A specialist builder of solar module lines sells and services its cells through regional dealers. It needs a six-axis robot arm that sets junction boxes on finished modules and presses their leads flat. People do this now, and tire of reaching over the conveyor. The order covers the arm, its junction box tool and the piece of deck that it stands on, which bridges the conveyor and rests on the cell's frame.

The line runs three shifts, indoors, in dust and with some wet cleaning near the tool. The tool must find the place on the module, hold a split box, set it and press the leads on both sides. The arm may later carry other tools, so it needs its full payload at a standard flange, with compressed air and signals brought out near the tool.

The controller stands in its own cabinet and is supplied separately. It gives 400 V three-phase, 24 V and a fieldbus; the cell gives air at 6 bar. With the power off the arm may not sink, and it must still know its position when the power returns. A dealer's fitter must be able to lift it, change a drive and set the axes to zero on site, without a measuring machine.

| Target or limit | Value |
|---|---|
| Number a year | 500 |
| Payload | 20 kg, centred up to 120 mm beyond the flange and 80 mm off its axis |
| Reach, upright axis to wrist centre | 1,713 mm |
| Swing about the upright axis | at least 300° |
| Speed of the three main axes | at least 170°/s |
| Repeatability | ±0.1 mm |
| Mass of the arm, without tool and deck | at most 240 kg |
| Deck | 1,660 mm long on the frame, at most 120 mm deep |
| Tool flange | ISO 9409-1-50-4-M6 |
| Junction box | 70 x 18 x 18 mm |
| Force on the leads | at least 120 N |
| Protection | IP54, wrist IP67 |

# The design

The reach sets the links. I put the shoulder axis, J2, 170 mm ahead of the upright axis J1, make the lower arm 780 mm long, and set the forearm 140 mm across from the elbow axis J3 and 750 mm long to the wrist centre. That gives 170 + 780 + √(140² + 750²) = 1,713 mm. A 1,000 mm lower arm with a 543 mm forearm would reach as far, but could never bring the wrist nearer than 457 mm to J2, and the conveyor runs close by. Nearly equal links bring it to about 340 mm, where J3's range ends.

**Holding 20 kg at full stretch**

With the flange 135 mm from the wrist centre, the payload's centre lies up to 1.81 m from J2: 20 × 9.81 × 1.81 = 355 N m. I estimate the links beyond J2 at 76 kg, centred 0.72 m out, which adds 540 N m. J2 must therefore hold about 895 N m. A 12 N m motor through a 121:1 cycloidal reducer gives 1,452 N m, and the reducer is rated at 1,225. A spring or gas balancer would relieve a drive that doesn't need it, and would take room beside the arm, so I leave it out.

J3 sees about 320 N m: 200 from the payload and the rest from the forearm and elbow. Its 4.8 N m motor at 126:1 gives 605, and its reducer is rated at 412.

J1 carries no weight in torque, but its bearing takes the whole tilt, about 1,100 N m with the arm stretched. The bearing allows 1,760, and twice that in an emergency stop. J2's peak of 2,800 N m would exceed the running limit, so the controller must hold back J2's acceleration at long reach. That keeps the joint compact, but the controller's supplier has yet to confirm it.

The lower arm stands on one side of the shoulder and elbow. A fork would need a second bearing at each end and would close in the motors. One side costs torsion: about 59 kg hangs 165 mm off the arm's middle, or 96 N m, which puts under 1 MPa of shear on a closed tube. The tube is ductile iron, 122 by 102 mm with a 7 mm wall at its weakest closed section. J2's full peak torque there gives 2,800 N m / 60 cm³ = 47 MPa, against a fatigue limit of about 180 even for soft grades. The ends, which the scoops open, must be worked out before release.

Base and shoulder are ductile iron too. Elbow, forearm and wrist body are A356 aluminium, because each kilogram at the elbow costs J2 7.7 N m. At 500 a year I choose sand castings, machined on their joint faces. They ask for draft, cores that can be held and reached, and about 3 mm of stock where a face is cut. The side and elbow covers are thin curved shells, so they are moulded in PC-ABS with a 3 mm wall.

**A short wrist**

The wrist decides the payload more than the shoulder does. With the load at its limits, its centre is √(255² + 80²) = 267 mm from the wrist centre: 52 N m, or about 55 with the wrist's own weight. J5's reducer is rated at 63 and J4's at 65. J6 needs 16 N m of its 33.

The simple layout puts J6's motor in line behind its reducer. That motor is 60 mm square and 118 long, and J5's output leaves it no room across the J5 axis. Kept in front of the axis, it would push the load 58 mm further out, to 323 mm from the wrist centre: 63 N m before the wrist's own weight, and too much for J5. So the motors of J5 and J6 lie across the forearm, 180 and 260 mm behind the wrist, and drive by timing belts of 5 mm pitch, one outside each cheek of the fork. J6's belt turns a shaft on the J5 axis and a pair of mitre gears. All three wrist axes use strain wave reducers, for low backlash.

**Cables through turning joints**

A J1 motor on its own axis would force the harness round the outside of a joint that swings 340°. I stand the motor 108 mm to the side instead. A 27-tooth pinion drives an 81-tooth gear on a hollow 40:1 reducer, 120:1 in all, and a steel tube with a 47 mm bore leads the harness up the middle. A 760 mm length of harness takes the turn, with a loop inside the base that winds and unwinds.

From the shoulder the harness enters the lower arm through an open scoop, runs inside it, leaves by a second scoop and passes under a steel guard into the elbow. J4 gets the same treatment as J1: motor to one side, a 32 to 48 tooth pair, a hollow reducer and a tube with a 26 mm bore, where the wires lie loose over 500 mm and twist.

Air and fieldbus come out at the elbow, where the valves sit on a plate. Four 6 mm hoses and a sensor cable go on to the tool outside the forearm, so a tool can be changed without opening the arm.

**Stops, deck and tool**

J1's stop is a post on the base and a dog under the turntable, which meet just past ±170°. At the 1,500 N m peak, with contact 130 mm from the axis, the force is 11.5 kN. It acts 47 mm above the root of the post's 20 mm blade, which gives about 290 MPa in quenched and tempered 42CrMo4. A crash at full speed is another matter: about 150 kg m² at 3.4 rad/s holds some 900 J, which 4 mm pads can't absorb. The post then bends and is replaced. It must still halt the arm, or someone beyond could be struck; a crash at full speed, load and reach has to prove that before release. J2 and J3 have strikers on the lower arm and buffered pins, 2° past their ranges.

The deck is 20 mm plate on 100 by 80 mm box beams, ground to 19.6 mm after welding so that the base stands flat. Each of the four M16 anchors lies over a beam or a rib. An emergency tilt of 3,520 N m over 320 mm puts 5.5 kN on each of two bolts, or 3,520 / 0.453 = 7.8 kN on one when the arm points over a corner.

The tool carries gripper, press and camera on one plate, so that it sets and presses without a tool change. The camera's view and accuracy must be proved on real modules. The fingers open to 34 mm and close to 14 for the 18 mm box. The press foot arches over the box, 76 mm wide and 22 high, and presses outside it. A 20 mm bore at 6 bar gives 188 N; I count on 140 after friction.

**Assembly and service**

The J1 reducer goes into the shoulder, the shoulder onto the base, then the carrier screws and the cable tube from below. Motors and the J2 reducer follow, then the lower arm. The elbow is built aside with its J3 and J4 drives and screwed on. Forearm, harness, wrist, belts, covers and tool come last. Two M12 threads on the shoulder take eyebolts, each good for 340 kg in a straight pull; the pose in which the arm hangs level is still to be found. Each axis has a 4 mm hole in both its links, which a two-pin gauge enters only at zero. Every motor has a brake and an absolute encoder, and a lithium cell behind the connector panel keeps the turn counts. With the power off, J2's brake must hold 895 / 121 = 7.4 N m and J3's 2.5, which the motors' maker has yet to state. J2's and J3's brakes leave with their motors and the arm would fall on the fitter. So he first brings the forearm level, pointing forward, and hangs it from the hoist that lifts the arm. For J2 the lower arm must also stand upright or lean forward: 28° back, the sling would hang right over J2 and hold nothing. A 1 t round sling, supplied with the arm, goes round the forearm's waist, 370 mm ahead of J3, and stays on until the new motor's brake holds. With J3 free it carries 320 / 0.37 = 865 N, and with J2 free at full stretch 895 / 1.15 = 778 N. Before a wrist motor comes out, the tool must hang straight down.

**Against the brief**

- Number a year: met in the choice of processes; only the covers need injection moulds.
- Payload: holding torque met at every axis, closest at J5 with 55 of 63 N m, and with J2's acceleration limited. The life of the wrist's bearings, and of reducers, belts and turning cables in three shifts, is to be worked out and tested.
- Reach: met, 1,713 mm.
- Swing: met, 340°.
- Speed: to be tested. The drives are set for 190 to 210°/s, but 170°/s already asks about 3,400 to 3,600 rpm of the main motors, above the 2,800 at which the large ones give rated power. The top speeds of motors and reducers must be confirmed first, or the ratios must change.
- Repeatability: to be tested.
- Mass: estimated at 210 kg, to be weighed.
- Deck: met, 1,660 mm long and 99.6 deep. Its bending under the arm is not worked out yet.
- Flange: met, four M6 on 50 mm.
- Box: met, with 3 mm free at each end under the foot.
- Force on the leads: met by calculation, 140 N.
- IP54 and IP67: IP54 is missed, and the wrist's IP67 is to be tested. The joints and covers are sealed. The base alone would let water in along the deck, and the elbow's split grommet leaves gaps between the cables, so neutral silicone closes both: a bead round the base's foot once the anchors are tight, which is cut when the arm is lifted off, and a filling between the wires in the grommet, where they don't move. The weak spot for IP54 is the J1 cable tube, which is open round the harness at its top. The harness twists there, and a plain filling could tear loose or strain the wires. A seal that turns with the shoulder must be worked out and tested for life before release, and IP54 then tested.

The model still lacks the seal at the top of the J1 cable tube, and doesn't list the sling or the silicone at the foot and grommet.

Three limits remain in use. With this tool on, J5 can turn only about 126° before the tool meets the forearm, and the hose loop winds up on the wrist as J6 turns. The deck also cuts into J2's range. The controller has to know all three.

design.py (build123d, millimetres) builds the pieces and their assembly, and ends with product, the parts list, where each made piece names the folder of its shop programs. Its other words: bodies: what moves as one, the first standing still; joins: how the copies of a body hold; joints: a tree, each at 0 in the pose drawn; stops: copies that meet at the end of a range; couples: gears, screws, belts and cables; order: each copy with the way it comes from, and how far; show: about six seconds of the product at work; stands: false if it is held, hung or bolted down; mounted: what a wall, door or bench holds; yearly: how many are made in a year; spec: the ratings, loads, sizes and flows of such a product; drives: what moves each axis; tools: tool points with their payload; harnesses: wires and cables with their ends, holds and runs, cut to length. Part 1 of 5:

FILE: design.py
"""Six-axis arm, 20 kg payload and 1,713 mm reach, with a junction box tool, on the deck of a solar module cell."""
import functools
import math
from bisect import bisect
from collections import namedtuple
from itertools import accumulate

from build123d import *


# ---------------------------------------------------------------- axes
DECK_PLATE, DECK_T, BEAM_W, BEAM_H, BEAM_WALL, BEAM_R = 20, 19.6, 100, 80, 5, 10  # the plate as rolled and as ground, and the box section under it
J2_AHEAD, J2_HIGH, LOWER_ARM, ELBOW_OFFSET, FOREARM, WRIST = 170, 480, 780, 140, 750, 135
SWING, ARM_RISE, FOREARM_DIP = -39, 46.5, 73

ON_BASE = Pos(0, 0, BEAM_H + DECK_T)
ON_SHOULDER = ON_BASE * Rot(0, 0, SWING)
ON_ARM = ON_SHOULDER * Pos(J2_AHEAD, 0, J2_HIGH) * Rot(0, -ARM_RISE, 0)
ON_ELBOW = ON_ARM * Pos(LOWER_ARM, 0, 0) * Rot(0, ARM_RISE + FOREARM_DIP, 0) * Pos(0, 0, ELBOW_OFFSET)  # x is J4; the forearm's too
ON_WRIST = ON_ELBOW * Pos(FOREARM, 0, 0) * Rot(0, 90 - FOREARM_DIP, 0)
ON_TOOL = ON_WRIST * Pos(WRIST, 0, 0) * Rot(0, -90, 0)
MIDDLE = (0, 0)
J2_AT, J3_ON_ARM, J3_AT, J5_AT = (J2_AHEAD, J2_HIGH), (LOWER_ARM, 0), (0, -ELBOW_OFFSET), (FOREARM, 0)

# ---------------------------------------------------------------- shop standards
STOCK, DRAFT, LEAD_IN = 3, 2, 0.5  # machining stock, degrees and chamfer
PLAY, SLIP, PRESS = 0.04, 0.02, 0.02  # on a diameter: clearance, a hub's clearance, and interference
PITCH = {3: 0.5, 4: 0.7, 5: 0.8, 6: 1, 8: 1.25, 10: 1.5, 12: 1.75, 16: 2}
CLEAR = {3: 3.4, 4: 4.5, 5: 5.5, 6: 6.6, 8: 9, 10: 11, 16: 18}
HEAD = {3: 5.5, 4: 7, 5: 8.5, 6: 10, 8: 13, 10: 16, 16: 24}
HEX_KEY = {3: 2.5, 4: 3, 5: 4, 6: 5, 8: 6, 10: 8, 16: 14}
CORD, GLAND = 2, 1.5  # every O-ring's cord, and the depth that it is squeezed to
STANDING = (Align.CENTER, Align.CENTER, Align.MIN)

# Machined features are listed by the side that they are cut from. A spot is the two coordinates across that side, in
# the order x, y, z; top and floor are coordinates along it.
Faced = namedtuple("Faced", "low high top floor")
Bored = namedtuple("Bored", "d spots top floor cored fit", defaults=(0, False))  # a fit has a lead-in and is fine bored to H7; over 100 it is ground in the shoulder, and elsewhere circle milled to a gauge
BackFaced = namedtuple("BackFaced", "d level past")  # a face about the middle that looks away from its side; it ends at d, and is reached through a bore or round a rim of diameter past
Drilled = namedtuple("Drilled", "d spots top floor")
Reamed = namedtuple("Reamed", "d spots top floor")
Tapped = namedtuple("Tapped", "m spots top floor pitch", defaults=(None,))
# Steps (diameter, the z at which it ends), from z = 0. mouths: the radii of the bore's two ends; nose: a seal's lead-in (radial, axial) at the far end
Turned = namedtuple("Turned", "outside inside mouths nose", defaults=((), (0, 0), (LEAD_IN, LEAD_IN)))
BACK_FACE_T, WRIST_DOWEL, WRIST_DOWEL_L = 6, 4, 10
# A diamond pin only clocks a piece that a pilot or a round dowel locates. Its head is play under d, with two lands as DIN 6321 C
Diamond = namedtuple("Diamond", "d length shank_d shank play land")
HUB_PIN, BASE_PIN = Diamond(8, 18, 8, 9, PLAY, 1.6), Diamond(12, 24, 12, 13, 2 * PLAY, 2.5)
J4_PIN, TOOL_PIN = Diamond(WRIST_DOWEL, WRIST_DOWEL_L, WRIST_DOWEL, 5, PLAY, 1), Diamond(6, 14, 4, 7.5, SLIP, 1)


def polar(r, angle, about=MIDDLE):
    return about[0] + r * math.cos(math.radians(angle)), about[1] + r * math.sin(math.radians(angle))


def circle_of(count, pcd, first=0, about=MIDDLE):
    return [polar(pcd / 2, first + 360 * k / count, about) for k in range(count)]


def moved(spots, by):
    return [(u + by[0], v + by[1]) for u, v in spots]


def grid(us, vs):
    return [(u, v) for u in us for v in vs]


def ring_recess(servo, spot, level, cored=0):
    """The recess for an O-ring at the mouth of a motor's pilot bore."""
    return Bored(servo.spigot + 2.75 * CORD, [spot], level, level - GLAND, cored)


def zero_holes(*holes):
    """Holes (side, spot, level) for a two-pin gauge, which enters both links of a joint only at its zero"""
    return {side: [Reamed(4, [spot], level, level - float(side[0] + "7"))] for side, spot, level in holes}


# ---------------------------------------------------------------- bought drives
# Servo: z = 0 is the flange's face and the shaft points to +z. stator, brake and length are measured back from it.
Servo = namedtuple("Servo", "frame plate spigot spigot_t pcd m shaft shaft_l key stator brake length cap")
SERVO_130 = Servo(130, 12, 110, 5, 145, 8, 22, 45, 6, 155, 205, 268, 100)  # J1 and J2
SERVO_100 = Servo(100, 10, 95, 5, 115, 6, 19, 40, 6, 112, 150, 178, 70)  # J3
SERVO_60 = Servo(60, 7, 50, 3, 70, 5, 14, 25, 5, 68, 98, 118, 50)  # J4, J5 and J6
KEY_RISE = 0.4  # how far a key stands out of its shaft, in key widths

# Reducer: z = 0 is the case's mounting face and the output looks to +z. case: steps (diameter, from, to); flange: which step has the bolts.
Reducer = namedtuple("Reducer", "case flange case_m case_spots out_d out_z out_m out_spots")
CLUSTERS = (0, 120, 240)
# J1's bearing takes a tilt of 1,760 N m, and twice that in an emergency stop; the stretched arm with its payload puts 1,100 on it, and the controller keeps J2's acceleration to the rest
J1_UNIT = Reducer([(188, -8, 0), (232, 0, 46)], 1, 10, circle_of(8, 210, 22.5), 166, 54, 10, circle_of(9, 130))
J2_UNIT = Reducer([(182, -22, 0), (222, 0, 25), (184, 25, 48)], 1, 10, circle_of(12, 204, 15), 160, 55, 10,
                  [polar(r, a + k * step) for a in CLUSTERS for r, step in ((69, 15), (52, 20)) for k in (-1, 0, 1)])
J3_UNIT = Reducer([(126, -20, 0), (160, 0, 18), (130, 18, 36)], 1, 6, circle_of(12, 145, 15), 110, 42, 8,
                  [polar(43, a + k * 22) for a in CLUSTERS for k in (-1, 0, 1)])
J4_UNIT = Reducer([(114, -8, 0), (150, 0, 37)], 1, 5, circle_of(8, 134, 22.5), 104, 41, 5, circle_of(8, 88))
J5_UNIT = Reducer([(88, -10, 0), (72, 0, 26)], 0, 4, circle_of(8, 80), 50, 30, 5, circle_of(8, 30))
J6_UNIT = Reducer([(62, -24, 0), (78, 0, 8), (62, 8, 16)], 1, 4, circle_of(6, 71), 42, 19, 5, circle_of(6, 22))
J4_DOWEL_TURN = 22.5
J4_DOWEL, FOREARM_DOWEL, J5_DOWEL, J6_DOWEL = [polar(44, J4_DOWEL_TURN)], [polar(66, 45)], [polar(21, 22.5)], [polar(13.5, 30)]

Spur = namedtuple("Spur", "module teeth width")
J1_PINION_TEETH, J1_WHEEL_TEETH = Spur(2, 27, 20), Spur(2, 81, 18)
J4_PINION_TEETH, J4_WHEEL_TEETH = Spur(1.25, 32, 12), Spur(1.25, 48, 11)
BACKLASH = 0.05  # off each gear's teeth, in modules
J1_MOTOR_AT = (0, J1_WHEEL_TEETH.module * (J1_PINION_TEETH.teeth + J1_WHEEL_TEETH.teeth) / 2)
J4_MOTOR_AT = (0, J4_WHEEL_TEETH.module * (J4_PINION_TEETH.teeth + J4_WHEEL_TEETH.teeth) / 2)
J1_MOTOR_TURN = 205

# ---------------------------------------------------------------- levels of the joints
J1_FACE, J1_MOTOR_SEAT, J1_CEILING, J1_ROOF = 262, 320, 190, 298  # z
J2_FACE, J2_MOTOR_SEAT, J2_SCREW_SEAT = -75, -33, -146  # y
J3_FACE, J3_MOTOR_SEAT, J3_SCREW_SEAT = -80, -42, -134  # y
J4_FACE, J4_MOTOR_SEAT, FOREARM_ROOT = 203, 148, 262  # x
CHEEK_IN, CHEEK_OUT, WRIST_HALF = 44, 60, 41  # y, to each side
J6_FACE = 84  # x from the wrist centre
PILOT = 4  # how deep an output stands in the next link
J1_OUT, J2_OUT, J3_OUT = J1_FACE - J1_UNIT.out_z, J2_FACE - J2_UNIT.out_z, J3_FACE - J3_UNIT.out_z
J4_OUT, J5_OUT, J6_OUT = J4_FACE + J4_UNIT.out_z, CHEEK_OUT - J5_UNIT.out_z, J6_FACE + J6_UNIT.out_z
TIE_PITCH, TIE_SEAT = 14, 46  # between the two screws of a cable bracket, and its spot face
SMALL_TIE_SEAT = 36
# J2 and J3 stops: a striker on the lower arm meets a buffer on a pin 2 degrees past each end of the range
J2_RANGE, J3_RANGE, OVERRUN = (-105, 155), (-145, 75), 2
PIN_D, PIN_DEEP, PIN_BOSS, BUFFER_D, BUFFER_L, STRIKER_HALF, J2_STOP_R, J3_STOP_R = 20, 30, 44, 32, 22, 20, 130, 100


def tie_spots(at, angle):
    return [polar(TIE_PITCH / 2, angle + a, at) for a in (90, -90)]


def stop_spots(r, about, low, high):
    """The two pins for a striker that swings from the angle low to high."""
    past = OVERRUN + math.degrees(math.asin((STRIKER_HALF + BUFFER_D / 2) / r))
    return [polar(r, low - past, about), polar(r, high + past, about)]


# ---------------------------------------------------------------- base
BASE_ROWS = [(-STOCK, 195, 127, -234), (60, 187, 125, -233), (125, 171, 123, -232), (177, 152, 121, -231)]  # z, radius, half the box, its rear
BASE_WALL, BASE_REAR, BASE_TOP, FOOT_T, ANCHOR_SEAT = 11, -230, J1_OUT + PILOT, 22, 20
ANCHORS, BASE_DOWELS = grid((-160, 160), (-160, 160)), [(-128, 160), (-128, -160)]
PANEL_Z, PANEL_WINDOW = 88, (196, 112)
PANEL_SPOTS = grid((-106, 0, 106), (PANEL_Z - 65, PANEL_Z + 65))
J1_TUBE_D, J1_TUBE_SPOTS = 55, circle_of(3, 74, 60)
J1_DOWEL = [polar(65, 180)]
TUBE_RING, CARRIER_RING = 58, 92  # bores of the O-rings that close J1's grease chamber below
GASKET_T, GASKET_GAP = 1.5, 1.2  # the panel's gasket, free and squeezed
EARTH_AT, EARTH_SEAT, LOCK_WASHER_T = (88, 134), BASE_REAR + 10, 0.6
STOP_BAR, STOP_R, STOP_PAD, STOP_FLOOR = 32, 142, 188, 155
STOP_POST_AT, STOP_SCREW_AT = (-STOP_R, 0), (-STOP_R - 8, 0)  # the screw is off centre, and keeps the post's flats square
BASE_TIE, BASE_TIE_Z = (-128, 0), 140
BASE_CUTS = {
    "-Z": [Faced((-240, -198), (198, 198), -STOCK, 0), Bored(156, [MIDDLE], J1_CEILING - STOCK, J1_CEILING, 46),
           Bored(TUBE_RING + 2 * CORD, [MIDDLE], J1_CEILING, J1_CEILING + GLAND, 46), Tapped(5, J1_TUBE_SPOTS, J1_CEILING, J1_CEILING + 10), Reamed(BASE_PIN.d, BASE_DOWELS, 0, 12),
           Bored(70, [STOP_POST_AT], BASE_TIE_Z - STOCK, BASE_TIE_Z), Tapped(5, tie_spots(BASE_TIE, 0), BASE_TIE_Z, BASE_TIE_Z + 9), Drilled(CLEAR[8], [STOP_SCREW_AT], BASE_TIE_Z, STOP_FLOOR)],
    "+Z": [Bored(244, [MIDDLE], BASE_TOP + STOCK, BASE_TOP, 46), Bored(J1_UNIT.out_d, [MIDDLE], BASE_TOP, J1_OUT, 46, True),
           Bored(CARRIER_RING + 2 * CORD, [MIDDLE], J1_OUT, J1_OUT - GLAND, 46), Bored(J1_TUBE_D + 1, [MIDDLE], J1_OUT - GLAND, J1_CEILING - 1, 46, True),
           Bored(STOP_BAR + 16, [STOP_POST_AT], BASE_TOP, STOP_PAD), Bored(STOP_BAR, [STOP_POST_AT], STOP_PAD, STOP_FLOOR, 0, True), Drilled(CLEAR[10], J1_UNIT.out_spots, J1_OUT, J1_CEILING),
           Reamed(HUB_PIN.d, J1_DOWEL, J1_OUT, J1_OUT - 10),
           Bored(34, ANCHORS, FOOT_T + STOCK + 1, ANCHOR_SEAT), Drilled(CLEAR[16], ANCHORS, ANCHOR_SEAT, 0)],
    "-X": [Faced((-130, -5), (130, 180), BASE_REAR - 6, BASE_REAR + GASKET_GAP), Tapped(5, PANEL_SPOTS, BASE_REAR + GASKET_GAP, BASE_REAR + 11),
           Bored(24, [EARTH_AT], BASE_REAR + GASKET_GAP, EARTH_SEAT), Tapped(5, [EARTH_AT], EARTH_SEAT, EARTH_SEAT + 11)],
}
BASE_ZERO = zero_holes(("-Y", (0, 203), -123))

# ---------------------------------------------------------------- shoulder
TABLE_R, TABLE_TOP, DRUM_R, DRUM_FAR = 142, 326, 128, 68
PEDESTAL_ROWS = [(296, 14, 136, -58, 84, 2.5, 0), (330, 36, 152, -46, 71, 3, 0), (370, 46, 204, -42, 66, 3.5, 0), (420, 66, 258, -40, 62, 3.5, 0), (460, 74, 272, -40, 60, 3.5, 0)]
STRUT = [(-134, 298), (80, 298), (80, 562)]
CABLE_ARCH, CABLE_ARCH_R = (-2, 360), 44
PEDESTAL_POCKET = (96, 350)
J1_MOTOR_SPOTS = circle_of(4, SERVO_130.pcd, J1_MOTOR_TURN + 45, J1_MOTOR_AT)
J2_MOTOR_SPOTS = circle_of(4, SERVO_130.pcd, 45, J2_AT)
J1_GREASE, J2_GREASE = [(2, -80), (-74, -28)], circle_of(2, 156, 90, J2_AT)
J1_SEAL = (J1_TUBE_D, 72, 8)
BUSH_RIM, BUSH_D, BUSH_SEAT = 62, 58, 317
DOG_AT, DOG_W, DOG_PITCH, DOG_SEAT = (STOP_R - 2, 0), 24, 44, 270  # its foot lies in a pocket
DOG_SPOTS = grid([0], (-DOG_PITCH / 2, DOG_PITCH / 2))
DOG_FOOT = [(*spot, DOG_W / 2) for spot in DOG_SPOTS]
J2_STOPS = stop_spots(J2_STOP_R, J2_AT, 90 - J2_RANGE[1], 90 - J2_RANGE[0])
EYEBOLTS, EYEBOLT_SEAT = grid((J2_AHEAD - 40, J2_AHEAD + 40), [-40]), 594  # two M12 threads to lift the arm by
SHOULDER_TIES = [((-38, -66), 230), ((-68, 36), 150)]
SHOULDER_CUTS = {
    "-Z": [Bored(236, [MIDDLE], J1_FACE - 7, J1_FACE, 166), Bored(J1_UNIT.case[0][0], [MIDDLE], J1_FACE, J1_FACE + 9, 166, True),
           Bored(174, [MIDDLE], J1_FACE + 9, J1_ROOF, 50), Bored(J1_SEAL[1], [MIDDLE], J1_ROOF, J1_ROOF + J1_SEAL[2], 50, True),
           Bored(BUSH_RIM, [MIDDLE], J1_ROOF + J1_SEAL[2], BUSH_SEAT, 50, True), Bored(BUSH_D, [MIDDLE], BUSH_SEAT, TABLE_TOP + 8, 50),
           Tapped(10, J1_UNIT.case_spots, J1_FACE, J1_FACE + 18), Tapped(10, moved(DOG_SPOTS, DOG_AT), DOG_SEAT, DOG_SEAT + 20)],
    "+Z": [Bored(132, [J1_MOTOR_AT], TABLE_TOP + 4, J1_MOTOR_SEAT), ring_recess(SERVO_130, J1_MOTOR_AT, J1_MOTOR_SEAT),
           Bored(SERVO_130.spigot, [J1_MOTOR_AT], J1_MOTOR_SEAT - GLAND, J1_MOTOR_SEAT - 6, 0, True),
           Bored(64, [J1_MOTOR_AT], J1_MOTOR_SEAT - 6, J1_FACE + 10), Tapped(8, J1_MOTOR_SPOTS, J1_MOTOR_SEAT, J1_MOTOR_SEAT - 16),
           Tapped(8, J1_GREASE, TABLE_TOP, J1_ROOF - 3), Bored(33, EYEBOLTS, J2_HIGH + DRUM_R - 2, EYEBOLT_SEAT), Tapped(12, EYEBOLTS, EYEBOLT_SEAT, EYEBOLT_SEAT - 21),
           Bored(TIE_SEAT, [at for at, _ in SHOULDER_TIES], TABLE_TOP, J1_MOTOR_SEAT), Tapped(5, [s for tie in SHOULDER_TIES for s in tie_spots(*tie)], J1_MOTOR_SEAT, J1_MOTOR_SEAT - 10)],
    "-Y": [Bored(250, [J2_AT], J2_FACE - STOCK, J2_FACE, 172), Bored(J2_UNIT.case[0][0], [J2_AT], J2_FACE, J2_FACE + 26, 60, True),
           Bored(SERVO_130.spigot, [J2_AT], J2_FACE + 26, J2_MOTOR_SEAT, 60, True),
           Bored(PIN_BOSS + 4, J2_STOPS, J2_FACE - STOCK, J2_FACE), Bored(PIN_D, J2_STOPS, J2_FACE, J2_FACE + PIN_DEEP, 0, True),
           Tapped(10, moved(J2_UNIT.case_spots, J2_AT), J2_FACE, J2_FACE + 18)],
    "+Y": [Bored(176, [J2_AT], J2_MOTOR_SEAT + STOCK, J2_MOTOR_SEAT, 60), ring_recess(SERVO_130, J2_AT, J2_MOTOR_SEAT, 60),
           Tapped(8, J2_MOTOR_SPOTS + J2_GREASE, J2_MOTOR_SEAT, J2_MOTOR_SEAT - 19)],
}
SHOULDER_ZERO = zero_holes(("-Y", (0, 275), -TABLE_R - 1), ("+X", (-40, J2_HIGH), J2_AHEAD + DRUM_R))

# ---------------------------------------------------------------- lower arm
ARM_HUBS, ARM_WALL = (106, 81), 7
ARM_ROWS = [(-106, -206, -128, -106, 106, 4, 0), (45, -216, -128, -99, 99, 3.6, 0), (105, -224, -127, -82, 82, 3, 0), (175, -224, -119, -71, 71, 2.7, 0),
            (300, -220, -114, -66, 66, 2.6, 0), (520, -212, -110, -61, 61, 2.6, 0), (640, -210, -112, -61, 61, 2.7, 0), (710, -206, -119, -67, 67, 3.2, 0),
            (755, -200, -120, -78, 78, 3.8, 0), (LOWER_ARM + 81, -196, -120, -81, 81, 4, 0)]
ARM_SIDES = (0, 12, 13, 8, 0, 0, 8, 10, 5, 0)  # how much thicker the two side walls are at each row: they carry the arm where the scoops open its tube
ARM_CORE_ROWS = [(x, y0, y1, z0 + more, z1 - more, n, mid) for (x, y0, y1, z0, z1, n, mid), more in zip(ARM_ROWS, ARM_SIDES)]
LOWER_SCOOP = [(-150, -166), (30, -166), (118, -186), (172, -232)]  # rim level, then an arc through three points (x, y)
UPPER_SCOOP = [(LOWER_ARM + 120, -160), (750, -160), (682, -178), (640, -218)]
J2_FLOOR, J3_FLOOR = -154, -140
ARM_PADS = [(212, -226), (510, -215)]  # x and level of the two spare pads for dress pack clamps
ARM_TIE, ARM_TIE_Y = (14, 0), J2_FLOOR + 2
ARM_EARTH_AT, ARM_LINING = (122, -20), -139  # the lining thickens the wall behind each striker
STRIKERS = [((J2_STOP_R - 14, J2_STOP_R + 16), J2_FACE - 4, (85, 175)), ((LOWER_ARM - J3_STOP_R - 12, LOWER_ARM - J3_STOP_R + 15), J3_FACE - 4, (645, 715))]  # its x, its tip, the lining's x
J2_DOWEL, J3_DOWEL = [polar(60, 180)], [polar(45, 180)]
ARM_CUTS = {
    "+Y": [Bored(204, [MIDDLE], J2_OUT + PILOT + 6, J2_OUT + PILOT), Bored(J2_UNIT.out_d, [MIDDLE], J2_OUT + PILOT, J2_OUT, 0, True),
           Bored(150, [J3_ON_ARM], J3_OUT + PILOT + 6, J3_OUT + PILOT), Bored(J3_UNIT.out_d, [J3_ON_ARM], J3_OUT + PILOT, J3_OUT, 0, True),
           Drilled(CLEAR[10], J2_UNIT.out_spots, J2_OUT, J2_SCREW_SEAT), Drilled(CLEAR[8], moved(J3_UNIT.out_spots, J3_ON_ARM), J3_OUT, J3_SCREW_SEAT),
           Reamed(HUB_PIN.d, J2_DOWEL, J2_OUT, J2_OUT - 10), Reamed(HUB_PIN.d, moved(J3_DOWEL, J3_ON_ARM), J3_OUT, J3_OUT - 10)],
    "-Y": [Bored(64, circle_of(3, 118), J2_FLOOR - 2, J2_SCREW_SEAT), Bored(50, circle_of(3, 82, 0, J3_ON_ARM), J3_FLOOR - 2, J3_SCREW_SEAT),
           Bored(76, [ARM_TIE], ARM_TIE_Y - STOCK, ARM_TIE_Y), Tapped(5, tie_spots(ARM_TIE, 0), ARM_TIE_Y, ARM_TIE_Y + 10),
           Bored(SMALL_TIE_SEAT, [ARM_EARTH_AT], ARM_LINING - STOCK, ARM_LINING), Tapped(5, [ARM_EARTH_AT], ARM_LINING, ARM_LINING + 9),
           *[cut for x, y in ARM_PADS for cut in (Drilled(5, grid([x], (-20, 20)), y, -108), Tapped(6, grid([x], (-20, 20)), y, y + 20))]],
}
ARM_ZERO = zero_holes(("-Z", (0, -136), -100.5), ("+Z", (LOWER_ARM, -126), 74.5))

# ---------------------------------------------------------------- elbow
ELBOW_ROWS = [(-102, -212, 110, -72, 78, 2.6, 0), (78, -184, 108, -72, 78, 2.6, 0), (115, -134, 103, -73, 78, 2.6, 0), (155, -97, 96, -74, 77, 2.5, 0),
              (186, -82, 84, -76, 77, 2.2, 0), (J4_FACE + STOCK, -77, 77, -77, 77, 2, 0)]
ELBOW_DOME, ELBOW_WALL, ELBOW_DRUM_R, ELBOW_FAR, ELBOW_TOP = 145, 7, 84, 76, 104
ELBOW_WINDOW = [(*J3_AT, 70), (114, -8, 56), (12, 5, 60)]  # circles (x, z, r)
ELBOW_COLLAR, ELBOW_WEB = 52, ((150, J4_FACE), (-70, 36))  # the window's collar begins at this y, and a web (x, z) joins it to the J4 wall
ELBOW_COVER_CROWN, ELBOW_COVER_H, ELBOW_COVER_T = [(*J3_AT, 62), (52, -50, 42), (8, -42, 46)], 70, 4
ELBOW_COVER_SPOTS = [polar(r + 8, a, (x, z)) for (x, z, r), angles in zip(ELBOW_WINDOW, ((190, 300), (-40, 60), (110, 175))) for a in angles]
ELBOW_ENTRY, USER_AT, AIR_AT = (68, -16), (128, 24), (132, -52)
GUARD_AT, GUARD_TURN, SUPPORT_AT, SUPPORT_TURN = (42, 49), 253, (96, -58), 237
GEAR_CASE_D, GEAR_CASE_SEAT, GEAR_CASE_SPOTS, GEAR_CASE_HEADS = 76, 181, circle_of(4, 92, 45), 188.5
ELBOW_TIE, ELBOW_TIE_Y = (-9, 0), -48
J3_STOPS = stop_spots(J3_STOP_R, J3_AT, 270 + J3_RANGE[0], 270 + J3_RANGE[1])
VALVE_PLATE_SPOTS = grid((135, 170), (-18, 18))
J3_MOTOR_SPOTS, J3_GREASE = circle_of(4, SERVO_100.pcd, 45, J3_AT), circle_of(2, 113, 0, J3_AT)
ELBOW_CUTS = {
    "+Y": [Faced((-90, -228), (188, 82), ELBOW_FAR + STOCK, ELBOW_FAR), Tapped(4, ELBOW_COVER_SPOTS, ELBOW_FAR, ELBOW_FAR - 9),
           Bored(136, [J3_AT], J3_MOTOR_SEAT + STOCK, J3_MOTOR_SEAT, 50), ring_recess(SERVO_100, J3_AT, J3_MOTOR_SEAT, 50),
           Tapped(6, J3_MOTOR_SPOTS, J3_MOTOR_SEAT, J3_MOTOR_SEAT - 18), Tapped(8, J3_GREASE, J3_MOTOR_SEAT, J3_MOTOR_SEAT - 18),
           Bored(SMALL_TIE_SEAT, [ELBOW_TIE], ELBOW_TIE_Y + STOCK + 1, ELBOW_TIE_Y), Tapped(5, tie_spots(ELBOW_TIE, 0), ELBOW_TIE_Y, ELBOW_TIE_Y - 10)],
    "-Y": [Faced((-90, -230), (170, 70), J3_FACE - STOCK, J3_FACE), Bored(J3_UNIT.case[0][0], [J3_AT], J3_FACE, J3_FACE + 23, 50, True),
           Bored(SERVO_100.spigot, [J3_AT], J3_FACE + 23, J3_MOTOR_SEAT, 50, True), Bored(PIN_D, J3_STOPS, J3_FACE, J3_FACE + PIN_DEEP, 0, True),
           Tapped(6, moved(J3_UNIT.case_spots, J3_AT), J3_FACE, J3_FACE + 14), Bored(48, [ELBOW_ENTRY], J3_FACE, J3_FACE + 14),
           Tapped(5, tie_spots(GUARD_AT, GUARD_TURN) + tie_spots(SUPPORT_AT, SUPPORT_TURN), J3_FACE, J3_FACE + 26),
           Tapped(16, [USER_AT, AIR_AT], J3_FACE, J3_FACE + 20, 1.5)],
    "+X": [Bored(164, [MIDDLE], J4_FACE + 5, J4_FACE, 68), Bored(J4_UNIT.case[0][0], [MIDDLE], J4_FACE, J4_FACE - 9, 68, True),
           Bored(GEAR_CASE_D, [MIDDLE], J4_FACE - 9, GEAR_CASE_SEAT - STOCK - 1, 68, True), BackFaced(112, GEAR_CASE_SEAT, GEAR_CASE_D),
           Bored(10, GEAR_CASE_SPOTS, J4_FACE - 9, GEAR_CASE_HEADS), Drilled(CLEAR[5], GEAR_CASE_SPOTS, GEAR_CASE_HEADS, GEAR_CASE_SEAT),
           Tapped(5, J4_UNIT.case_spots, J4_FACE, J4_FACE - 15)],
    "+Z": [Faced((118, -36), (188, 36), ELBOW_TOP + STOCK + 1, ELBOW_TOP), Tapped(5, VALVE_PLATE_SPOTS, ELBOW_TOP, ELBOW_TOP - 10)],
}
ELBOW_ZERO = zero_holes(("-X", (-70, -ELBOW_OFFSET), -ELBOW_DRUM_R - 1), ("-Z", (196, 0), -81))

# ---------------------------------------------------------------- forearm and wrist
FOREARM_ROWS = [(270, -59, 59, -59, 59, 2, 0), (325, -55, 55, -55, 55, 2, 0), (370, -56, 56, -58, 58, 2.4, 0), (415, -61, 61, -66, 66, 4, 0), (455, -65, 65, -70, 70, 6, 0),
                (630, -62, 62, -70, 70, 6, 0), (755, -58, 58, -70, 70, 8, 0), (782, -56, 56, -70, 70, 9, 0), (796, -47, 47, -70, 70, 9, 0), (802, -33, 33, -70, 70, 9, 0)]
FOREARM_WALL, FOREARM_FLANGE_D, FOREARM_FLANGE_T, FORK_ROOT = 6, 156, 18, 615
FOREARM_SPOTS = circle_of(4, 142, -12) + circle_of(4, 142, 12)  # in pairs over the flat sides, along which a long bit reaches them
J5_MOTOR_X, J6_MOTOR_X, MOTOR_WINDOW = 570, 490, (445, 604, 32)
MOTOR_PLATE_SPOTS, FOREARM_BRIDGE, FOREARM_TIE_X = grid((-16, 16), (-39, 39)), (425, -37), 445
SIDE_COVER = [(455, -38, 19), (778, -30, 22), (778, 30, 22), (455, 38, 19)]  # corner circles (x, z, r)
SIDE_COVER_H, SIDE_COVER_T, COVER_WALL = 31, 4, 3
SIDE_COVER_HOLE = 4.8  # ISO 273 coarse for M4, which takes up the long moulding's shrinkage
SIDE_COVER_SPOTS = [(x, s * z) for x, z in ((448, 42), (664, 45), (786, 37)) for s in (-1, 1)]
J5_BEARING, INPUT_BEARING, SHAFT_BEARING = (60, 78, 10), (10, 35, 11), (10, 22, 6)  # 6812, 6300 and 6900: bore, outside, width
J5_SEAL, J5_SEAL_Y = (J5_BEARING[0], 70, 7), -42.5  # it closes the near cheek round the trunnion, with its lip toward the wrist
END_FLOAT = 0.1  # inner rings are pressed on at the bench; outer rings slide into their bores


def cheek_cuts(s, motor_x):
    return [Faced((370, -68), (806, 68), s * (CHEEK_OUT + STOCK), s * CHEEK_OUT),
            Tapped(4, SIDE_COVER_SPOTS + moved(MOTOR_PLATE_SPOTS, (motor_x, 0)), s * CHEEK_OUT, s * (CHEEK_OUT - 10))]


FOREARM_CUTS = {
    "+Y": [*cheek_cuts(1, J5_MOTOR_X), Tapped(4, moved(J5_UNIT.case_spots, J5_AT), CHEEK_OUT, CHEEK_OUT - 11),
           Bored(J5_UNIT.case[1][0], [J5_AT], CHEEK_OUT, CHEEK_IN - 1, 0, True)],
    "-Y": [*cheek_cuts(-1, J6_MOTOR_X), Bored(J5_BEARING[1] + SLIP, [J5_AT], -CHEEK_OUT, J5_BEARING[2] + END_FLOAT - CHEEK_OUT, 0, True),
           Bored(J5_SEAL[1], [J5_AT], J5_BEARING[2] + END_FLOAT - CHEEK_OUT, 1 - CHEEK_IN, 0, True)],
    "-X": [Bored(164, [MIDDLE], FOREARM_ROOT - STOCK, FOREARM_ROOT, 84), Bored(100, [MIDDLE], FOREARM_ROOT, FOREARM_ROOT + PILOT, 84, True),
           BackFaced(128, FOREARM_ROOT + FOREARM_FLANGE_T, FOREARM_FLANGE_D), Drilled(CLEAR[6], FOREARM_SPOTS, FOREARM_ROOT, FOREARM_ROOT + FOREARM_FLANGE_T),
           Reamed(WRIST_DOWEL, FOREARM_DOWEL, FOREARM_ROOT, FOREARM_ROOT + 5)],
}
FOREARM_ZERO = zero_holes(("-Z", (FOREARM_ROOT + 9, 0), -FOREARM_FLANGE_D / 2 - 1), ("+Z", (FOREARM, 51), 57))
BARREL_R, NOSE_R, BEVEL_ROOM, J5_SCREW_SEAT, INPUT_BEARING_X = 43, 42, 41, 23, 40
TRUNNION_SPOTS = circle_of(4, 50, 45)
WRIST_CUTS = {
    "-Y": [Bored(94, [MIDDLE], -WRIST_HALF - STOCK, -WRIST_HALF), Bored(BEVEL_ROOM, [MIDDLE], -WRIST_HALF, J5_SCREW_SEAT, 0, True),
           Tapped(4, TRUNNION_SPOTS, -WRIST_HALF, 12 - WRIST_HALF)],
    "+Y": [Bored(94, [MIDDLE], WRIST_HALF + STOCK, WRIST_HALF), Bored(J5_UNIT.case[1][0] + 2, [MIDDLE], WRIST_HALF, J5_OUT + 3), Bored(J5_UNIT.out_d, [MIDDLE], J5_OUT + 3, J5_OUT, 0, True),
           Drilled(CLEAR[5], J5_UNIT.out_spots, J5_OUT, J5_SCREW_SEAT), Reamed(WRIST_DOWEL, J5_DOWEL, J5_OUT, J5_OUT - 4)],
    "+X": [Bored(90, [MIDDLE], J6_FACE + 4, J6_FACE, 50), Bored(J6_UNIT.case[0][0], [MIDDLE], J6_FACE, J6_FACE - 26, 0, True),
           Bored(INPUT_BEARING[1] + SLIP / 2, [MIDDLE], J6_FACE - 26, INPUT_BEARING_X, 0, True), Bored(33, [MIDDLE], INPUT_BEARING_X, 8),
           Tapped(4, J6_UNIT.case_spots, J6_FACE, J6_FACE - 13)],
}
WRIST_ZERO = zero_holes(("+Z", (0, 22), BARREL_R + 0.5), ("-Z", (72, 0), -NOSE_R - 1))
WRIST_GREASE = {side: [Drilled(5, [MIDDLE], s * BARREL_R, s * 18), Tapped(8, [MIDDLE], s * BARREL_R, s * (BARREL_R - 11))] for side, s in (("+Z", 1), ("-Z", -1))}

# ---------------------------------------------------------------- gears, tubes and the wrist's drive
def tip_d(teeth):
    return teeth.module * (teeth.teeth + 2)


def key_top(shaft, key):
    return shaft / 2 + KEY_RISE * key


Keyway = namedtuple("Keyway", "w to screw screw_z")  # with a set screw over the key
J1_GEAR_Z, J4_GEAR_X, J4_SHAFT, J4_KEY = 274, 163, 42, 5
SET_SCREW, SET_SCREW_L = 4, 5
J1_PINION = Turned([(tip_d(J1_PINION_TEETH), J1_PINION_TEETH.width), (44, 39)], [(SERVO_130.shaft, 39)])
J1_WHEEL = Turned([(tip_d(J1_WHEEL_TEETH), J1_WHEEL_TEETH.width)], [(70, 12), (110, J1_WHEEL_TEETH.width)])
J4_PINION = Turned([(tip_d(J4_PINION_TEETH), J4_PINION_TEETH.width), (30, 21)], [(SERVO_60.shaft, 21)])
J4_WHEEL = Turned([(tip_d(J4_WHEEL_TEETH), J4_WHEEL_TEETH.width), (56, 21)], [(J4_SHAFT, 21)])
J1_PINION_KEY = Keyway(SERVO_130.key, key_top(SERVO_130.shaft, SERVO_130.key) + 0.4, 6, 30)
J4_PINION_KEY = Keyway(SERVO_60.key, key_top(SERVO_60.shaft, SERVO_60.key) + 0.3, SET_SCREW, 16.5)
J4_WHEEL_KEY = Keyway(J4_KEY, key_top(J4_SHAFT, J4_KEY) + 0.3, SET_SCREW, 16.5)
J1_WHEEL_SPOTS = circle_of(6, 86)
J1_WHEEL_CUTS = {"+Z": [Drilled(CLEAR[5], J1_WHEEL_SPOTS, 12, 0)]}
J1_TUBE = Turned([(86, 5), (J1_TUBE_D + 1 - PLAY, 21), (J1_TUBE_D, 127)], [(47, 127)], (6, 0), (2, 5.5))
J1_BUSH = Turned([(BUSH_RIM + 0.2, 4), (BUSH_D - 0.2, 19)], [(44, 19)], (1.5, 6))  # it turns with the shoulder, and keeps the harness off the tube's end
J1_TUBE_CUTS = {"-Z": [Drilled(CLEAR[5], J1_TUBE_SPOTS, 0, 5)]}
J4_TUBE_D = 30
J4_SEAL = (32, 42, 7)
J4_TUBE = Turned([(J4_TUBE_D + 3.5 * PRESS, 21), (J4_SEAL[0], 119)], [(26, 119)], (1.2, 1.2), (1.5, 4))  # it reaches past the fast input shaft, and through the gear case's seal
J4_FLANGE_X = J4_OUT - 3
J4_FLANGE_RING = 46  # bore of the O-ring that closes J4's grease chamber at the reducer's output
J4_FLANGE = Turned([(FOREARM_FLANGE_D, FOREARM_ROOT - J4_FLANGE_X), (100 - PLAY, 24.5)], [(J4_UNIT.out_d, 3), (J4_FLANGE_RING + 2 * CORD, 3 + GLAND), (J4_TUBE_D, 24.5)])
J4_FLANGE_CUTS = {"+Z": [Bored(10, J4_UNIT.out_spots, 24.5, 14), Drilled(CLEAR[5], J4_UNIT.out_spots, 14, 3), Tapped(6, FOREARM_SPOTS, 21, 7),
                         Reamed(WRIST_DOWEL, J4_DOWEL, 24.5, 2), Reamed(WRIST_DOWEL, FOREARM_DOWEL, 21, 16)]}
J4_MOTOR_SPOTS = circle_of(4, SERVO_60.pcd, 45, J4_MOTOR_AT)
# The J4 gear case holds the motor at its centre distance and the gears in their grease. z = 0 is the motor's seat.
CASE_SEAT, CASE_END, CASE_FLOOR, CASE_RING = GEAR_CASE_SEAT - J4_MOTOR_SEAT, J4_FACE + J4_UNIT.case[0][1] - 0.2 - J4_MOTOR_SEAT, J4_GEAR_X - 1 - J4_MOTOR_SEAT, 67
CASE_CORNERS, CASE_GREASE = [(*spot, 8.5) for spot in GEAR_CASE_SPOTS], grid((-26, 26), [-9])
CASE_BACK = [CASE_CORNERS[0], *[(*spot, 6) for spot in J4_MOTOR_SPOTS[:2]], *CASE_CORNERS[1:]]
CASE_BODY = [CASE_CORNERS[0], (*J4_MOTOR_AT, 26.5), *CASE_CORNERS[1:]]
GEAR_CASE_CUTS = {
    "+Z": [Bored(CASE_RING + 2.25 * CORD, [MIDDLE], CASE_END, CASE_END + 0.2 - GLAND), Bored(66, [MIDDLE], CASE_END + 0.2 - GLAND, CASE_FLOOR),
           Bored(J4_SEAL[1], [MIDDLE], CASE_FLOOR, CASE_FLOOR - J4_SEAL[2], 0, True), Bored(J4_SEAL[0] + 3, [MIDDLE], CASE_FLOOR - J4_SEAL[2], -0.5), Tapped(5, GEAR_CASE_SPOTS, CASE_SEAT, CASE_SEAT - 14)],
    "-Z": [Bored(SERVO_60.spigot + 2.75 * CORD, [J4_MOTOR_AT], 0, GLAND), Bored(SERVO_60.spigot, [J4_MOTOR_AT], GLAND, SERVO_60.spigot_t + 1, 0, True),
           Bored(45, [J4_MOTOR_AT], SERVO_60.spigot_t + 1, CASE_SEAT - 4), Tapped(5, J4_MOTOR_SPOTS, 0, 10), Tapped(8, CASE_GREASE, 0, CASE_FLOOR + 3)],
}

WRIST_SHAFT, WRIST_KEY, WRIST_KEY_L, END_SCREW, END_WASHER = 10, 3, 8, 4, (14, 1.5)  # each hub sits on a DIN 6885 key, and a screw in the shaft's end draws it home
BELT_PITCH, PULLEY_TEETH, BELT_W, BELT_T, PULLEY_Y, PULLEY_W = 5, 24, 9, 1.7, 72, 13  # HTD 5M
PULLEY_R = PULLEY_TEETH * BELT_PITCH / 2 / math.pi - 0.57
PULLEY_FLANGE, PULLEY_HUB, PULLEY_RECESS = (42, 1.2), (28, 6.5), 4
GROOVE_R, GROOVE_DEEP, GROOVE_TIP = 1.6, 2.2, 0.48
PULLEY_KEY = J4_PINION_KEY._replace(screw_z=-3)
MOTOR_PLATE_T, MOTOR_PLATE_SLOT = 5, 4
MOTOR_PLATE_CUTS = {"+Z": [Tapped(5, circle_of(4, SERVO_60.pcd, 45), MOTOR_PLATE_T, -2)]}
MITRE, MITRE_TOE, MITRE_BACK = Spur(1.5, 20, 6), 11.7, 28  # from the cone's apex
TRUNNION_Y, BEVEL_SHAFT_Y = -34, -12
BEVEL_SEAL, BEVEL_SEAL_Z = (12, 19, 5), 7
TRUNNION = Turned([(BEVEL_ROOM - PLAY, 7), (J5_BEARING[0] + PRESS / 2, 26), (65, 32)],
                  [(SHAFT_BEARING[1] + SLIP / 2, 6), (BEVEL_SEAL[1], BEVEL_SEAL_Z + BEVEL_SEAL[2]), (17, 26 - END_FLOAT), (SHAFT_BEARING[1] + SLIP / 2, 32)])
TRUNNION_CUTS = {"+Z": [Bored(8, TRUNNION_SPOTS, 32, 27), Drilled(CLEAR[4], TRUNNION_SPOTS, 27, 7)]}
BEVEL_SHAFT_L = 68.5
BEVEL_SHAFT = Turned([(WRIST_SHAFT - SLIP, 21), (WRIST_SHAFT + PRESS / 4, 28), (BEVEL_SEAL[0], 48), (WRIST_SHAFT + PRESS / 4, 55), (WRIST_SHAFT - SLIP, BEVEL_SHAFT_L)])
BEVEL_KEYSEATS = [(6, 14), (60.2, 72)]
BEVEL_SHAFT_CUTS = {"-Z": [Tapped(END_SCREW, [MIDDLE], 0, 10)], "+Z": [Tapped(END_SCREW, [MIDDLE], BEVEL_SHAFT_L, BEVEL_SHAFT_L - 10)]}
SPACER = Turned([(13, 6)], [(WRIST_SHAFT + 0.1, 6)])  # faced at assembly to set the mitre gears' backlash
CAP_X, FLANGE_X = J6_FACE + 0.5, J6_OUT - 3
WRIST_SEAL = (40, 52, 7)
WRIST_CAP = Turned([(2 * NOSE_R, 21), (2 * NOSE_R - 2, 28.5)], [(J6_UNIT.case[1][0], 7.5), (J6_UNIT.case[2][0] + 1, 16.5), (46, 21.5), (WRIST_SEAL[1], 28.5)])
WRIST_CAP_CUTS = {"+Z": [Bored(8, J6_UNIT.case_spots, 28.5, 17.5), Drilled(CLEAR[4], J6_UNIT.case_spots, 17.5, 7.5)]}

# Tool flange to ISO 9409-1-50-4-M6
ISO_RIM, ISO_RECESS, ISO_SPOTS, ISO_PIN = 63, 31.5, circle_of(4, 50, 45), [(0, 25)]
TOOL_FLANGE = Turned([(WRIST_SHAFT, 3), (WRIST_SEAL[0], 15), (ISO_RIM, 35)], [(0, 20), (ISO_RECESS, 35)])
TOOL_FLANGE_CUTS = {"+Z": [Drilled(CLEAR[5], J6_UNIT.out_spots, 20, 3), Tapped(6, ISO_SPOTS, 35, 24), Reamed(TOOL_PIN.d, ISO_PIN, 35, 28), Reamed(WRIST_DOWEL, J6_DOWEL, 20, 2)]}
TOOL_FLANGE_ZERO = zero_holes(("-Y", (0, 22), -ISO_RIM / 2))

# ---------------------------------------------------------------- J1 stop, deck and connector panel
STOP_POST_H, POST_T, POST_ROOT = 95, 20, 36  # its round shank stands in a socket
STOP_DOG_H, DOG_T, DOG_FOOT_T, DOG_HEADS, ROOT_R = 44, 14, 18, 7, 2
STOP_POST_CUTS = {"-Z": [Tapped(8, [(STOP_SCREW_AT[0] + STOP_R, 0)], 0, 19)]}
STOP_DOG_CUTS = {"+Z": [Bored(17, DOG_SPOTS, DOG_FOOT_T, DOG_HEADS), Drilled(CLEAR[10], DOG_SPOTS, DOG_HEADS, 0)]}
DOG_PAD_T = 4
STOP_PIN = Turned([(PIN_D + 2.5 * PRESS, PIN_DEEP + BUFFER_L), (24, PIN_DEEP + BUFFER_L + 3)])  # u7 in H7, which stays tight in the warm aluminium elbow
BEAM_X, BEAM_YS, RIB_XS = (-560, 1100), (-500, -50, 175), (-160, 160)  # the beams run on to the cell's frame
RIB_Y = (BEAM_YS[0] + BEAM_W / 2, BEAM_YS[1] - BEAM_W / 2)  # under the anchors
DECK = [(-560, -310, 5), (-340, -310, 10), (-340, -550, 5), (740, -550, 5), (740, 225, 5), (-560, 225, 5)]  # the bridge between its two wells

DECK_HOLES = [*grid((-270, -135, 0, 65, 135, 270, 345, 410, 550, 670), [-445]), *grid((345, 410), (-165, -110, 160)), *grid((-280, 270, 550, 670), [-110])]
DECK_CUTS = {"+Z": [Drilled(14, DECK_HOLES, DECK_T, 0), Tapped(16, ANCHORS, DECK_T, -4), Reamed(BASE_PIN.d, BASE_DOWELS, DECK_T, 7)]}
PANEL_T, PANEL_W, PANEL_H = 4, 232, 150
GASKET_OUTSIDE, GASKET_WINDOW = ([(x * w / 2, PANEL_Z + z * h / 2, 6) for x, z in ((-1, -1), (1, -1), (1, 1), (-1, 1))] for w, h in ((PANEL_W, PANEL_H), PANEL_WINDOW))
POWER_AT, SIGNAL_AT, BASE_USER_AT, BASE_AIR_AT = (56, 98), (-14, 98), (-76, 116), (-76, 86)
POWER_CUTOUT, POWER_SPOTS = (35, 86), moved(grid((-16, 16), (-51.5, 51.5)), POWER_AT)  # heavy-duty housing, size 16B
SHELF_SPOTS, SHELF_Z, SHELF_H = grid((-40, 10), [47]), 35, 18
PANEL_CUTS = {"+Z": [Tapped(4, POWER_SPOTS + SHELF_SPOTS, PANEL_T, -2), Tapped(20, [SIGNAL_AT], PANEL_T, -3, 1.5), Tapped(16, [BASE_USER_AT, BASE_AIR_AT], PANEL_T, -3, 1.5)]}
BOARD_L, BOARD_W, BOARD_T, BOARD_X, STANDOFF_H = 84, 120, 1.6, -172, 8
BOARD_SPOTS, CELL_AT = grid((-37, 37), (-55, 55)), (-31.5, -22)
HOLDER_SPOTS = moved([(-6, 2.75), (6, 49.25)], CELL_AT)  # Keystone 2460, for an AA cell

# Folded strips: line is the middle of the sheet in (x, z); each leg has a width at its start and at its end.
Strip = namedtuple("Strip", "t r line widths holes slots", defaults=((),))  # r: inside its bends; holes: (leg, along it, y, d); slots: (leg, along it, y, length, width)


def z_strip(t, heel, upright, height, tip, widths, slots=(), slot_l=12):
    """A strip of S355 that stands on two screws at x = 0."""
    line = [(-heel, t / 2), (upright, t / 2), (upright, height - t / 2), (tip, height - t / 2)]
    return Strip(t, 2 * t, line, widths, [(0, heel, y, CLEAR[5]) for y in (-TIE_PITCH / 2, TIE_PITCH / 2)], [(2, x - upright, y, slot_l, t) for x, y in slots])


BRACKET_T, GUARD_T, SHELF_T = 3, 5, 2
TIE_X, TIE_H, GUARD_H, GUARD_TIE = 36, 22, 122, (94, 20)
CABLE_BRACKET = z_strip(BRACKET_T, 8, 16.5, TIE_H, 45, [(26, 26)] * 3, grid([TIE_X], (-7, 7)), 8)
HUB_TIE_X = 46
HUB_BRACKET = z_strip(BRACKET_T, 8, 16.5, TIE_H, 72, [(64, 64)] * 3, grid([HUB_TIE_X], (-11, 11)))
CABLE_GUARD = z_strip(GUARD_T, 10, 25.5, GUARD_H, 192, [(44, 44), (44, 80), (80, 72)], moved(grid([0], (-9, 9)), GUARD_TIE))
CABLE_GUIDE = z_strip(GUARD_T, 10, 25.5, GUARD_H + GUARD_T + 2, 136, [(32, 32), (32, 32), (32, 58)])
BOARD_SHELF = Strip(SHELF_T, SHELF_T, [(1, SHELF_H), (1, 1), (102, 1)], [(BOARD_W + 4,) * 2] * 2,
                    [*((0, SHELF_Z + SHELF_H - z, y, CLEAR[4]) for y, z in SHELF_SPOTS + POWER_SPOTS[:1]), *((1, BOARD_X - BASE_REAR + x - 1, y, CLEAR[3]) for x, y in BOARD_SPOTS)])

# ---------------------------------------------------------------- valve unit and tool
VALVE_PLATE, VALVE_PLATE_T = [(112, -76, 8), (325, -76, 8), (325, 84, 8), (112, 84, 8)], 6
VALVE_Z = ELBOW_TOP + VALVE_PLATE_T
MANIFOLD_X, MANIFOLD_Y, MANIFOLD_H = (176, 276), (-72, -28), 52
MANIFOLD_SPOTS, BOX_SPOTS = grid((205, 255), [-58]), grid((205, 285), [62])
VALVE_PORTS = grid((190, 204, 218, 232), [-50])
EXHAUST_AT, INLET_AT, VALVE_PLUG_AT = (-62, VALVE_Z + 10), (-40, VALVE_Z + 14), (-60, VALVE_Z + 32)
BOX_X, BOX_Y, BOX_H = (152, 305), (28, 82), 88
NODE_X, BOX_PLUG_AT, BOX_LINK_AT, STUB = (242, 256), (215, VALVE_Z + 48), (275, VALVE_Z + 64), 4  # STUB: how far a socket stands out
BOX_VENT_AT = (282, VALVE_Z + 36)
VALVE_TIES = [((200, 0), 180), ((275, 0), 0)]
VALVE_PLATE_CUTS = {"+Z": [Drilled(CLEAR[5], VALVE_PLATE_SPOTS + MANIFOLD_SPOTS + BOX_SPOTS, VALVE_PLATE_T, 0),
                           Tapped(5, [s for tie in VALVE_TIES for s in tie_spots(*tie)], VALVE_PLATE_T, -2)]}

TOOL_TOP, TOOL_UNDER, PRESS_X, CAMERA_X = -45, -55, -112, 76  # the tool plate's faces, below the flange
ADAPTER_SPOTS, GRIPPER_SPOTS, PRESS_SPOTS, CAMERA_SPOTS = circle_of(4, 24, 45), grid((-31, 31), (-19, 19)), grid((PRESS_X - 15, PRESS_X + 15), (-12, 12)), grid([CAMERA_X], (-9, 9))
PLATE_DOWEL_R = 13
TOOL_ADAPTER = Turned([(12 - PLAY, 3), (36, 40), (ISO_RIM - 1, 48), (ISO_RECESS - PLAY, 53)])
TOOL_ADAPTER_CUTS = {"-Z": [Tapped(5, ADAPTER_SPOTS, 3, 16), Reamed(WRIST_DOWEL, [(0, PLATE_DOWEL_R)], 3, 8)], "+Z": [Drilled(CLEAR[6], ISO_SPOTS, 48, 40), Reamed(TOOL_PIN.shank_d, ISO_PIN, 48, 39)]}
TOOL_PLATE = [(-138, -30, 6), (96, -30, 6), (96, 30, 6), (0, 43, 60), (-138, 30, 6)]
TOOL_TIE = ((0, 32), 90)
TOOL_PLATE_CUTS = {"-Z": [Bored(10, ADAPTER_SPOTS, TOOL_UNDER, TOOL_UNDER + 5.5), Reamed(12, [MIDDLE], TOOL_UNDER, TOOL_TOP + 1), Reamed(WRIST_DOWEL, [(PLATE_DOWEL_R, 0)], TOOL_UNDER, TOOL_TOP + 1),
                          Drilled(CLEAR[5], ADAPTER_SPOTS + PRESS_SPOTS + CAMERA_SPOTS, TOOL_UNDER, TOOL_TOP),
                          Tapped(4, GRIPPER_SPOTS, TOOL_UNDER, TOOL_TOP + 2), Tapped(5, tie_spots(*TOOL_TIE), TOOL_UNDER, TOOL_TOP + 2)]}
GRIPPER_LOW, GRIPPER_SEAT, JAW_X, JAW_STROKE = -148, -87, 20, (-7, 3)
# The tool sets split junction boxes of 70 x 18 x 18. Its fingers close from 34 to 14, and the foot's arch spans the box while its pads press the leads
FINGER, FINGER_W = [(5, -152, 1), (5, -197, 9), (-6, -210, 1), (-6, -222, 1), (5, -222, 2), (12, -205, 5), (12, -152, 1)], 20  # from the middle of a jaw
FINGER_SPOTS = grid([0], (-157, -167))
FINGER_CUTS = {"+X": [Drilled(CLEAR[4], FINGER_SPOTS, 12, 5)]}
PRESS_LOW, PRESS_PLATE, PRESS_STROKE = -160, -198, (-25, 10)
PRESS_FOOT, PRESS_SOLE, ARCH_W, ARCH_TOP = [(PRESS_X + x, y, 3) for x, y in ((-22, -50), (22, -50), (22, 50), (-22, 50))], -229, 76, -207
PRESS_FOOT_SPOTS, PRESS_FOOT_HEADS = grid((PRESS_X - 13, PRESS_X + 13), [0]), ARCH_TOP + 5.5  # the screws' heads are sunk, clear of the box
PRESS_FOOT_CUTS = {"-Z": [Bored(10, PRESS_FOOT_SPOTS, ARCH_TOP, PRESS_FOOT_HEADS), Drilled(CLEAR[5], PRESS_FOOT_SPOTS, PRESS_FOOT_HEADS, PRESS_PLATE)]}
TOOL_PORTS = [("-Y", (PRESS_X - 8, -76), -32), ("-Y", (PRESS_X + 8, -120), -32), ("+Y", (-24, -76), 24), ("+Y", (-8, -100), 24)]
HUB_SPOTS, HUB_PORTS, HUB_Z = grid((-20, 20), [-78]), grid((-22, 22), [-43]), (-98, -62)
SWITCH_AT = [(-30, -27, -138), (30, -27, -138)]


# ---------------------------------------------------------------- sculpted bodies
def section(x, y0, y1, z0, z1, n, mid, slope, side):
    """The outline across X at x: y0 to y1 wide at height mid, z0 to z1 high. n: 2 an ellipse, 3 full, 6 nearly square; (above, below) if they differ. Both halves lean in from mid by slope, the draft."""
    y, half, edges = (y0 + y1) / 2, (y1 - y0) / 2, []
    for high, power in zip((z1 - mid, z0 - mid), n if isinstance(n, tuple) else (n, n)):
        if abs(high) < 1e-6:
            edges.append(Edge.make_line((x, y1, mid), (x, y0, mid)))
            continue
        lean = min(slope * abs(high), 0.6 * half)
        turns = [k * math.pi / 400 for k in range(401)]
        rise = [abs(math.sin(t)) ** (2 / power) if 0 < k < 400 else 0 for k, t in enumerate(turns)]
        fine = [Vector(x, y + (half - lean * r) * math.copysign(abs(math.cos(t)) ** (2 / power), math.cos(t)), mid + high * r) for t, r in zip(turns, rise)]
        run = [0, *accumulate((b - a).length for a, b in zip(fine, fine[1:]))]
        spots = [(bisect(run, s := run[-1] * k / 12) - 1, s) for k in range(1, 12)]
        points = [fine[0], *(fine[i] + (fine[i + 1] - fine[i]) * ((s - run[i]) / (run[i + 1] - run[i])) for i, s in spots), fine[-1]]
        ways = [Vector(0, -lean, way * high).normalized() * (run[-1] / 12) for way in (1, -1)]
        edges.append(Edge.make_spline(points, ways, parameters=list(range(13)), scale=False))
    return Wire([edges[side < 0], Edge.make_line((x, y0, mid), (x, y1, mid))] if side else edges)


def rounded(s, depth, how):
    """Rows that close the end s over depth: a "dome", a barrel about "y" or "z" (which narrows at its tip, for draft), or "flat" with an edge of that radius."""
    x, y0, y1, z0, z1, n, mid = s
    y, out = (y0 + y1) / 2, []
    for f in (0.12, 0.2, 0.3, 0.4, 0.5, 0.6, 0.7, 0.8, 0.87, 0.93, 0.97, 0.99, 1):
        fy, fz = {"dome": (f, f), "y": (1, f), "z": (f, 1 - (1 - f) ** 4 * 1.3), "flat": (1, 1)}[how]
        edge = abs(depth) * (1 - f) * (how == "flat")
        out.append((x + depth * (1 - math.sqrt(1 - f * f)), y + (y0 - y) * fy + edge, y + (y1 - y) * fy - edge, mid + (z0 - mid) * fz + edge, mid + (z1 - mid) * fz - edge, n, mid))
    return out


def even(rows):
    """Rows at even steps, on curves that pass through the given ones and never overshoot them: a loft through uneven sections bulges."""
    flat = [(*r[:5], *(r[5] if isinstance(r[5], tuple) else (r[5], r[5])), r[6]) for r in rows]
    steps = [math.hypot(b[0] - a[0], max(abs(v - u) for u, v in zip(a[1:5], b[1:5]))) for a, b in zip(flat, flat[1:])]
    rates = [[(v - u) / h for u, v in zip(a, b)] for a, b, h in zip(flat, flat[1:], steps)]
    slopes = [rates[0], *([2 * p * q / (p + q) if p * q > 0 else 0 for p, q in zip(a, b)] for a, b in zip(rates, rates[1:])), rates[-1]]
    out, count = [], min(max(round(sum(steps) / 15), 20), 40)
    for i in range(count):
        s, k = i * sum(steps) / (count - 1), 0
        while k < len(steps) - 1 and s > steps[k]:
            s, k = s - steps[k], k + 1
        t, h = s / steps[k], steps[k]
        r = [(1 + 2 * t) * (1 - t) ** 2 * a + t * (1 - t) ** 2 * h * p + t * t * (3 - 2 * t) * b + t * t * (t - 1) * h * q for a, b, p, q in zip(flat[k], flat[k + 1], slopes[k], slopes[k + 1])]
        out.append((*r[:5], (r[5], r[6]), r[7]))
    return out


def laid(rows, wall, start, end, past):
    rows = [(*r[:5], r[5] if len(r) > 5 else 2.5, r[6] if len(r) > 6 else (r[3] + r[4]) / 2) for r in rows]
    if wall:
        slope = lambda k, i: (rows[min(k + 1, len(rows) - 1)][i] - rows[max(k - 1, 0)][i]) / (rows[min(k + 1, len(rows) - 1)][0] - rows[max(k - 1, 0)][0])
        rows = [(r[0], *(r[i] + wall * math.hypot(1, slope(k, i)) * (1 if i % 2 else -1) for i in range(1, 5)), *r[5:]) for k, r in enumerate(rows)]
    for way, how in ((1, start), (-1, end)):
        first, rest = (rows[0], rows[1:]) if way > 0 else (rows[-1], rows[-2::-1])
        first = (first[0] + way * (wall if how else -past * bool(wall)), *first[1:])
        rows = ((rounded(first, way * max(how[0] - wall, 1), how[1]) if how else [first]) + rest)[::way]
    return even(rows)
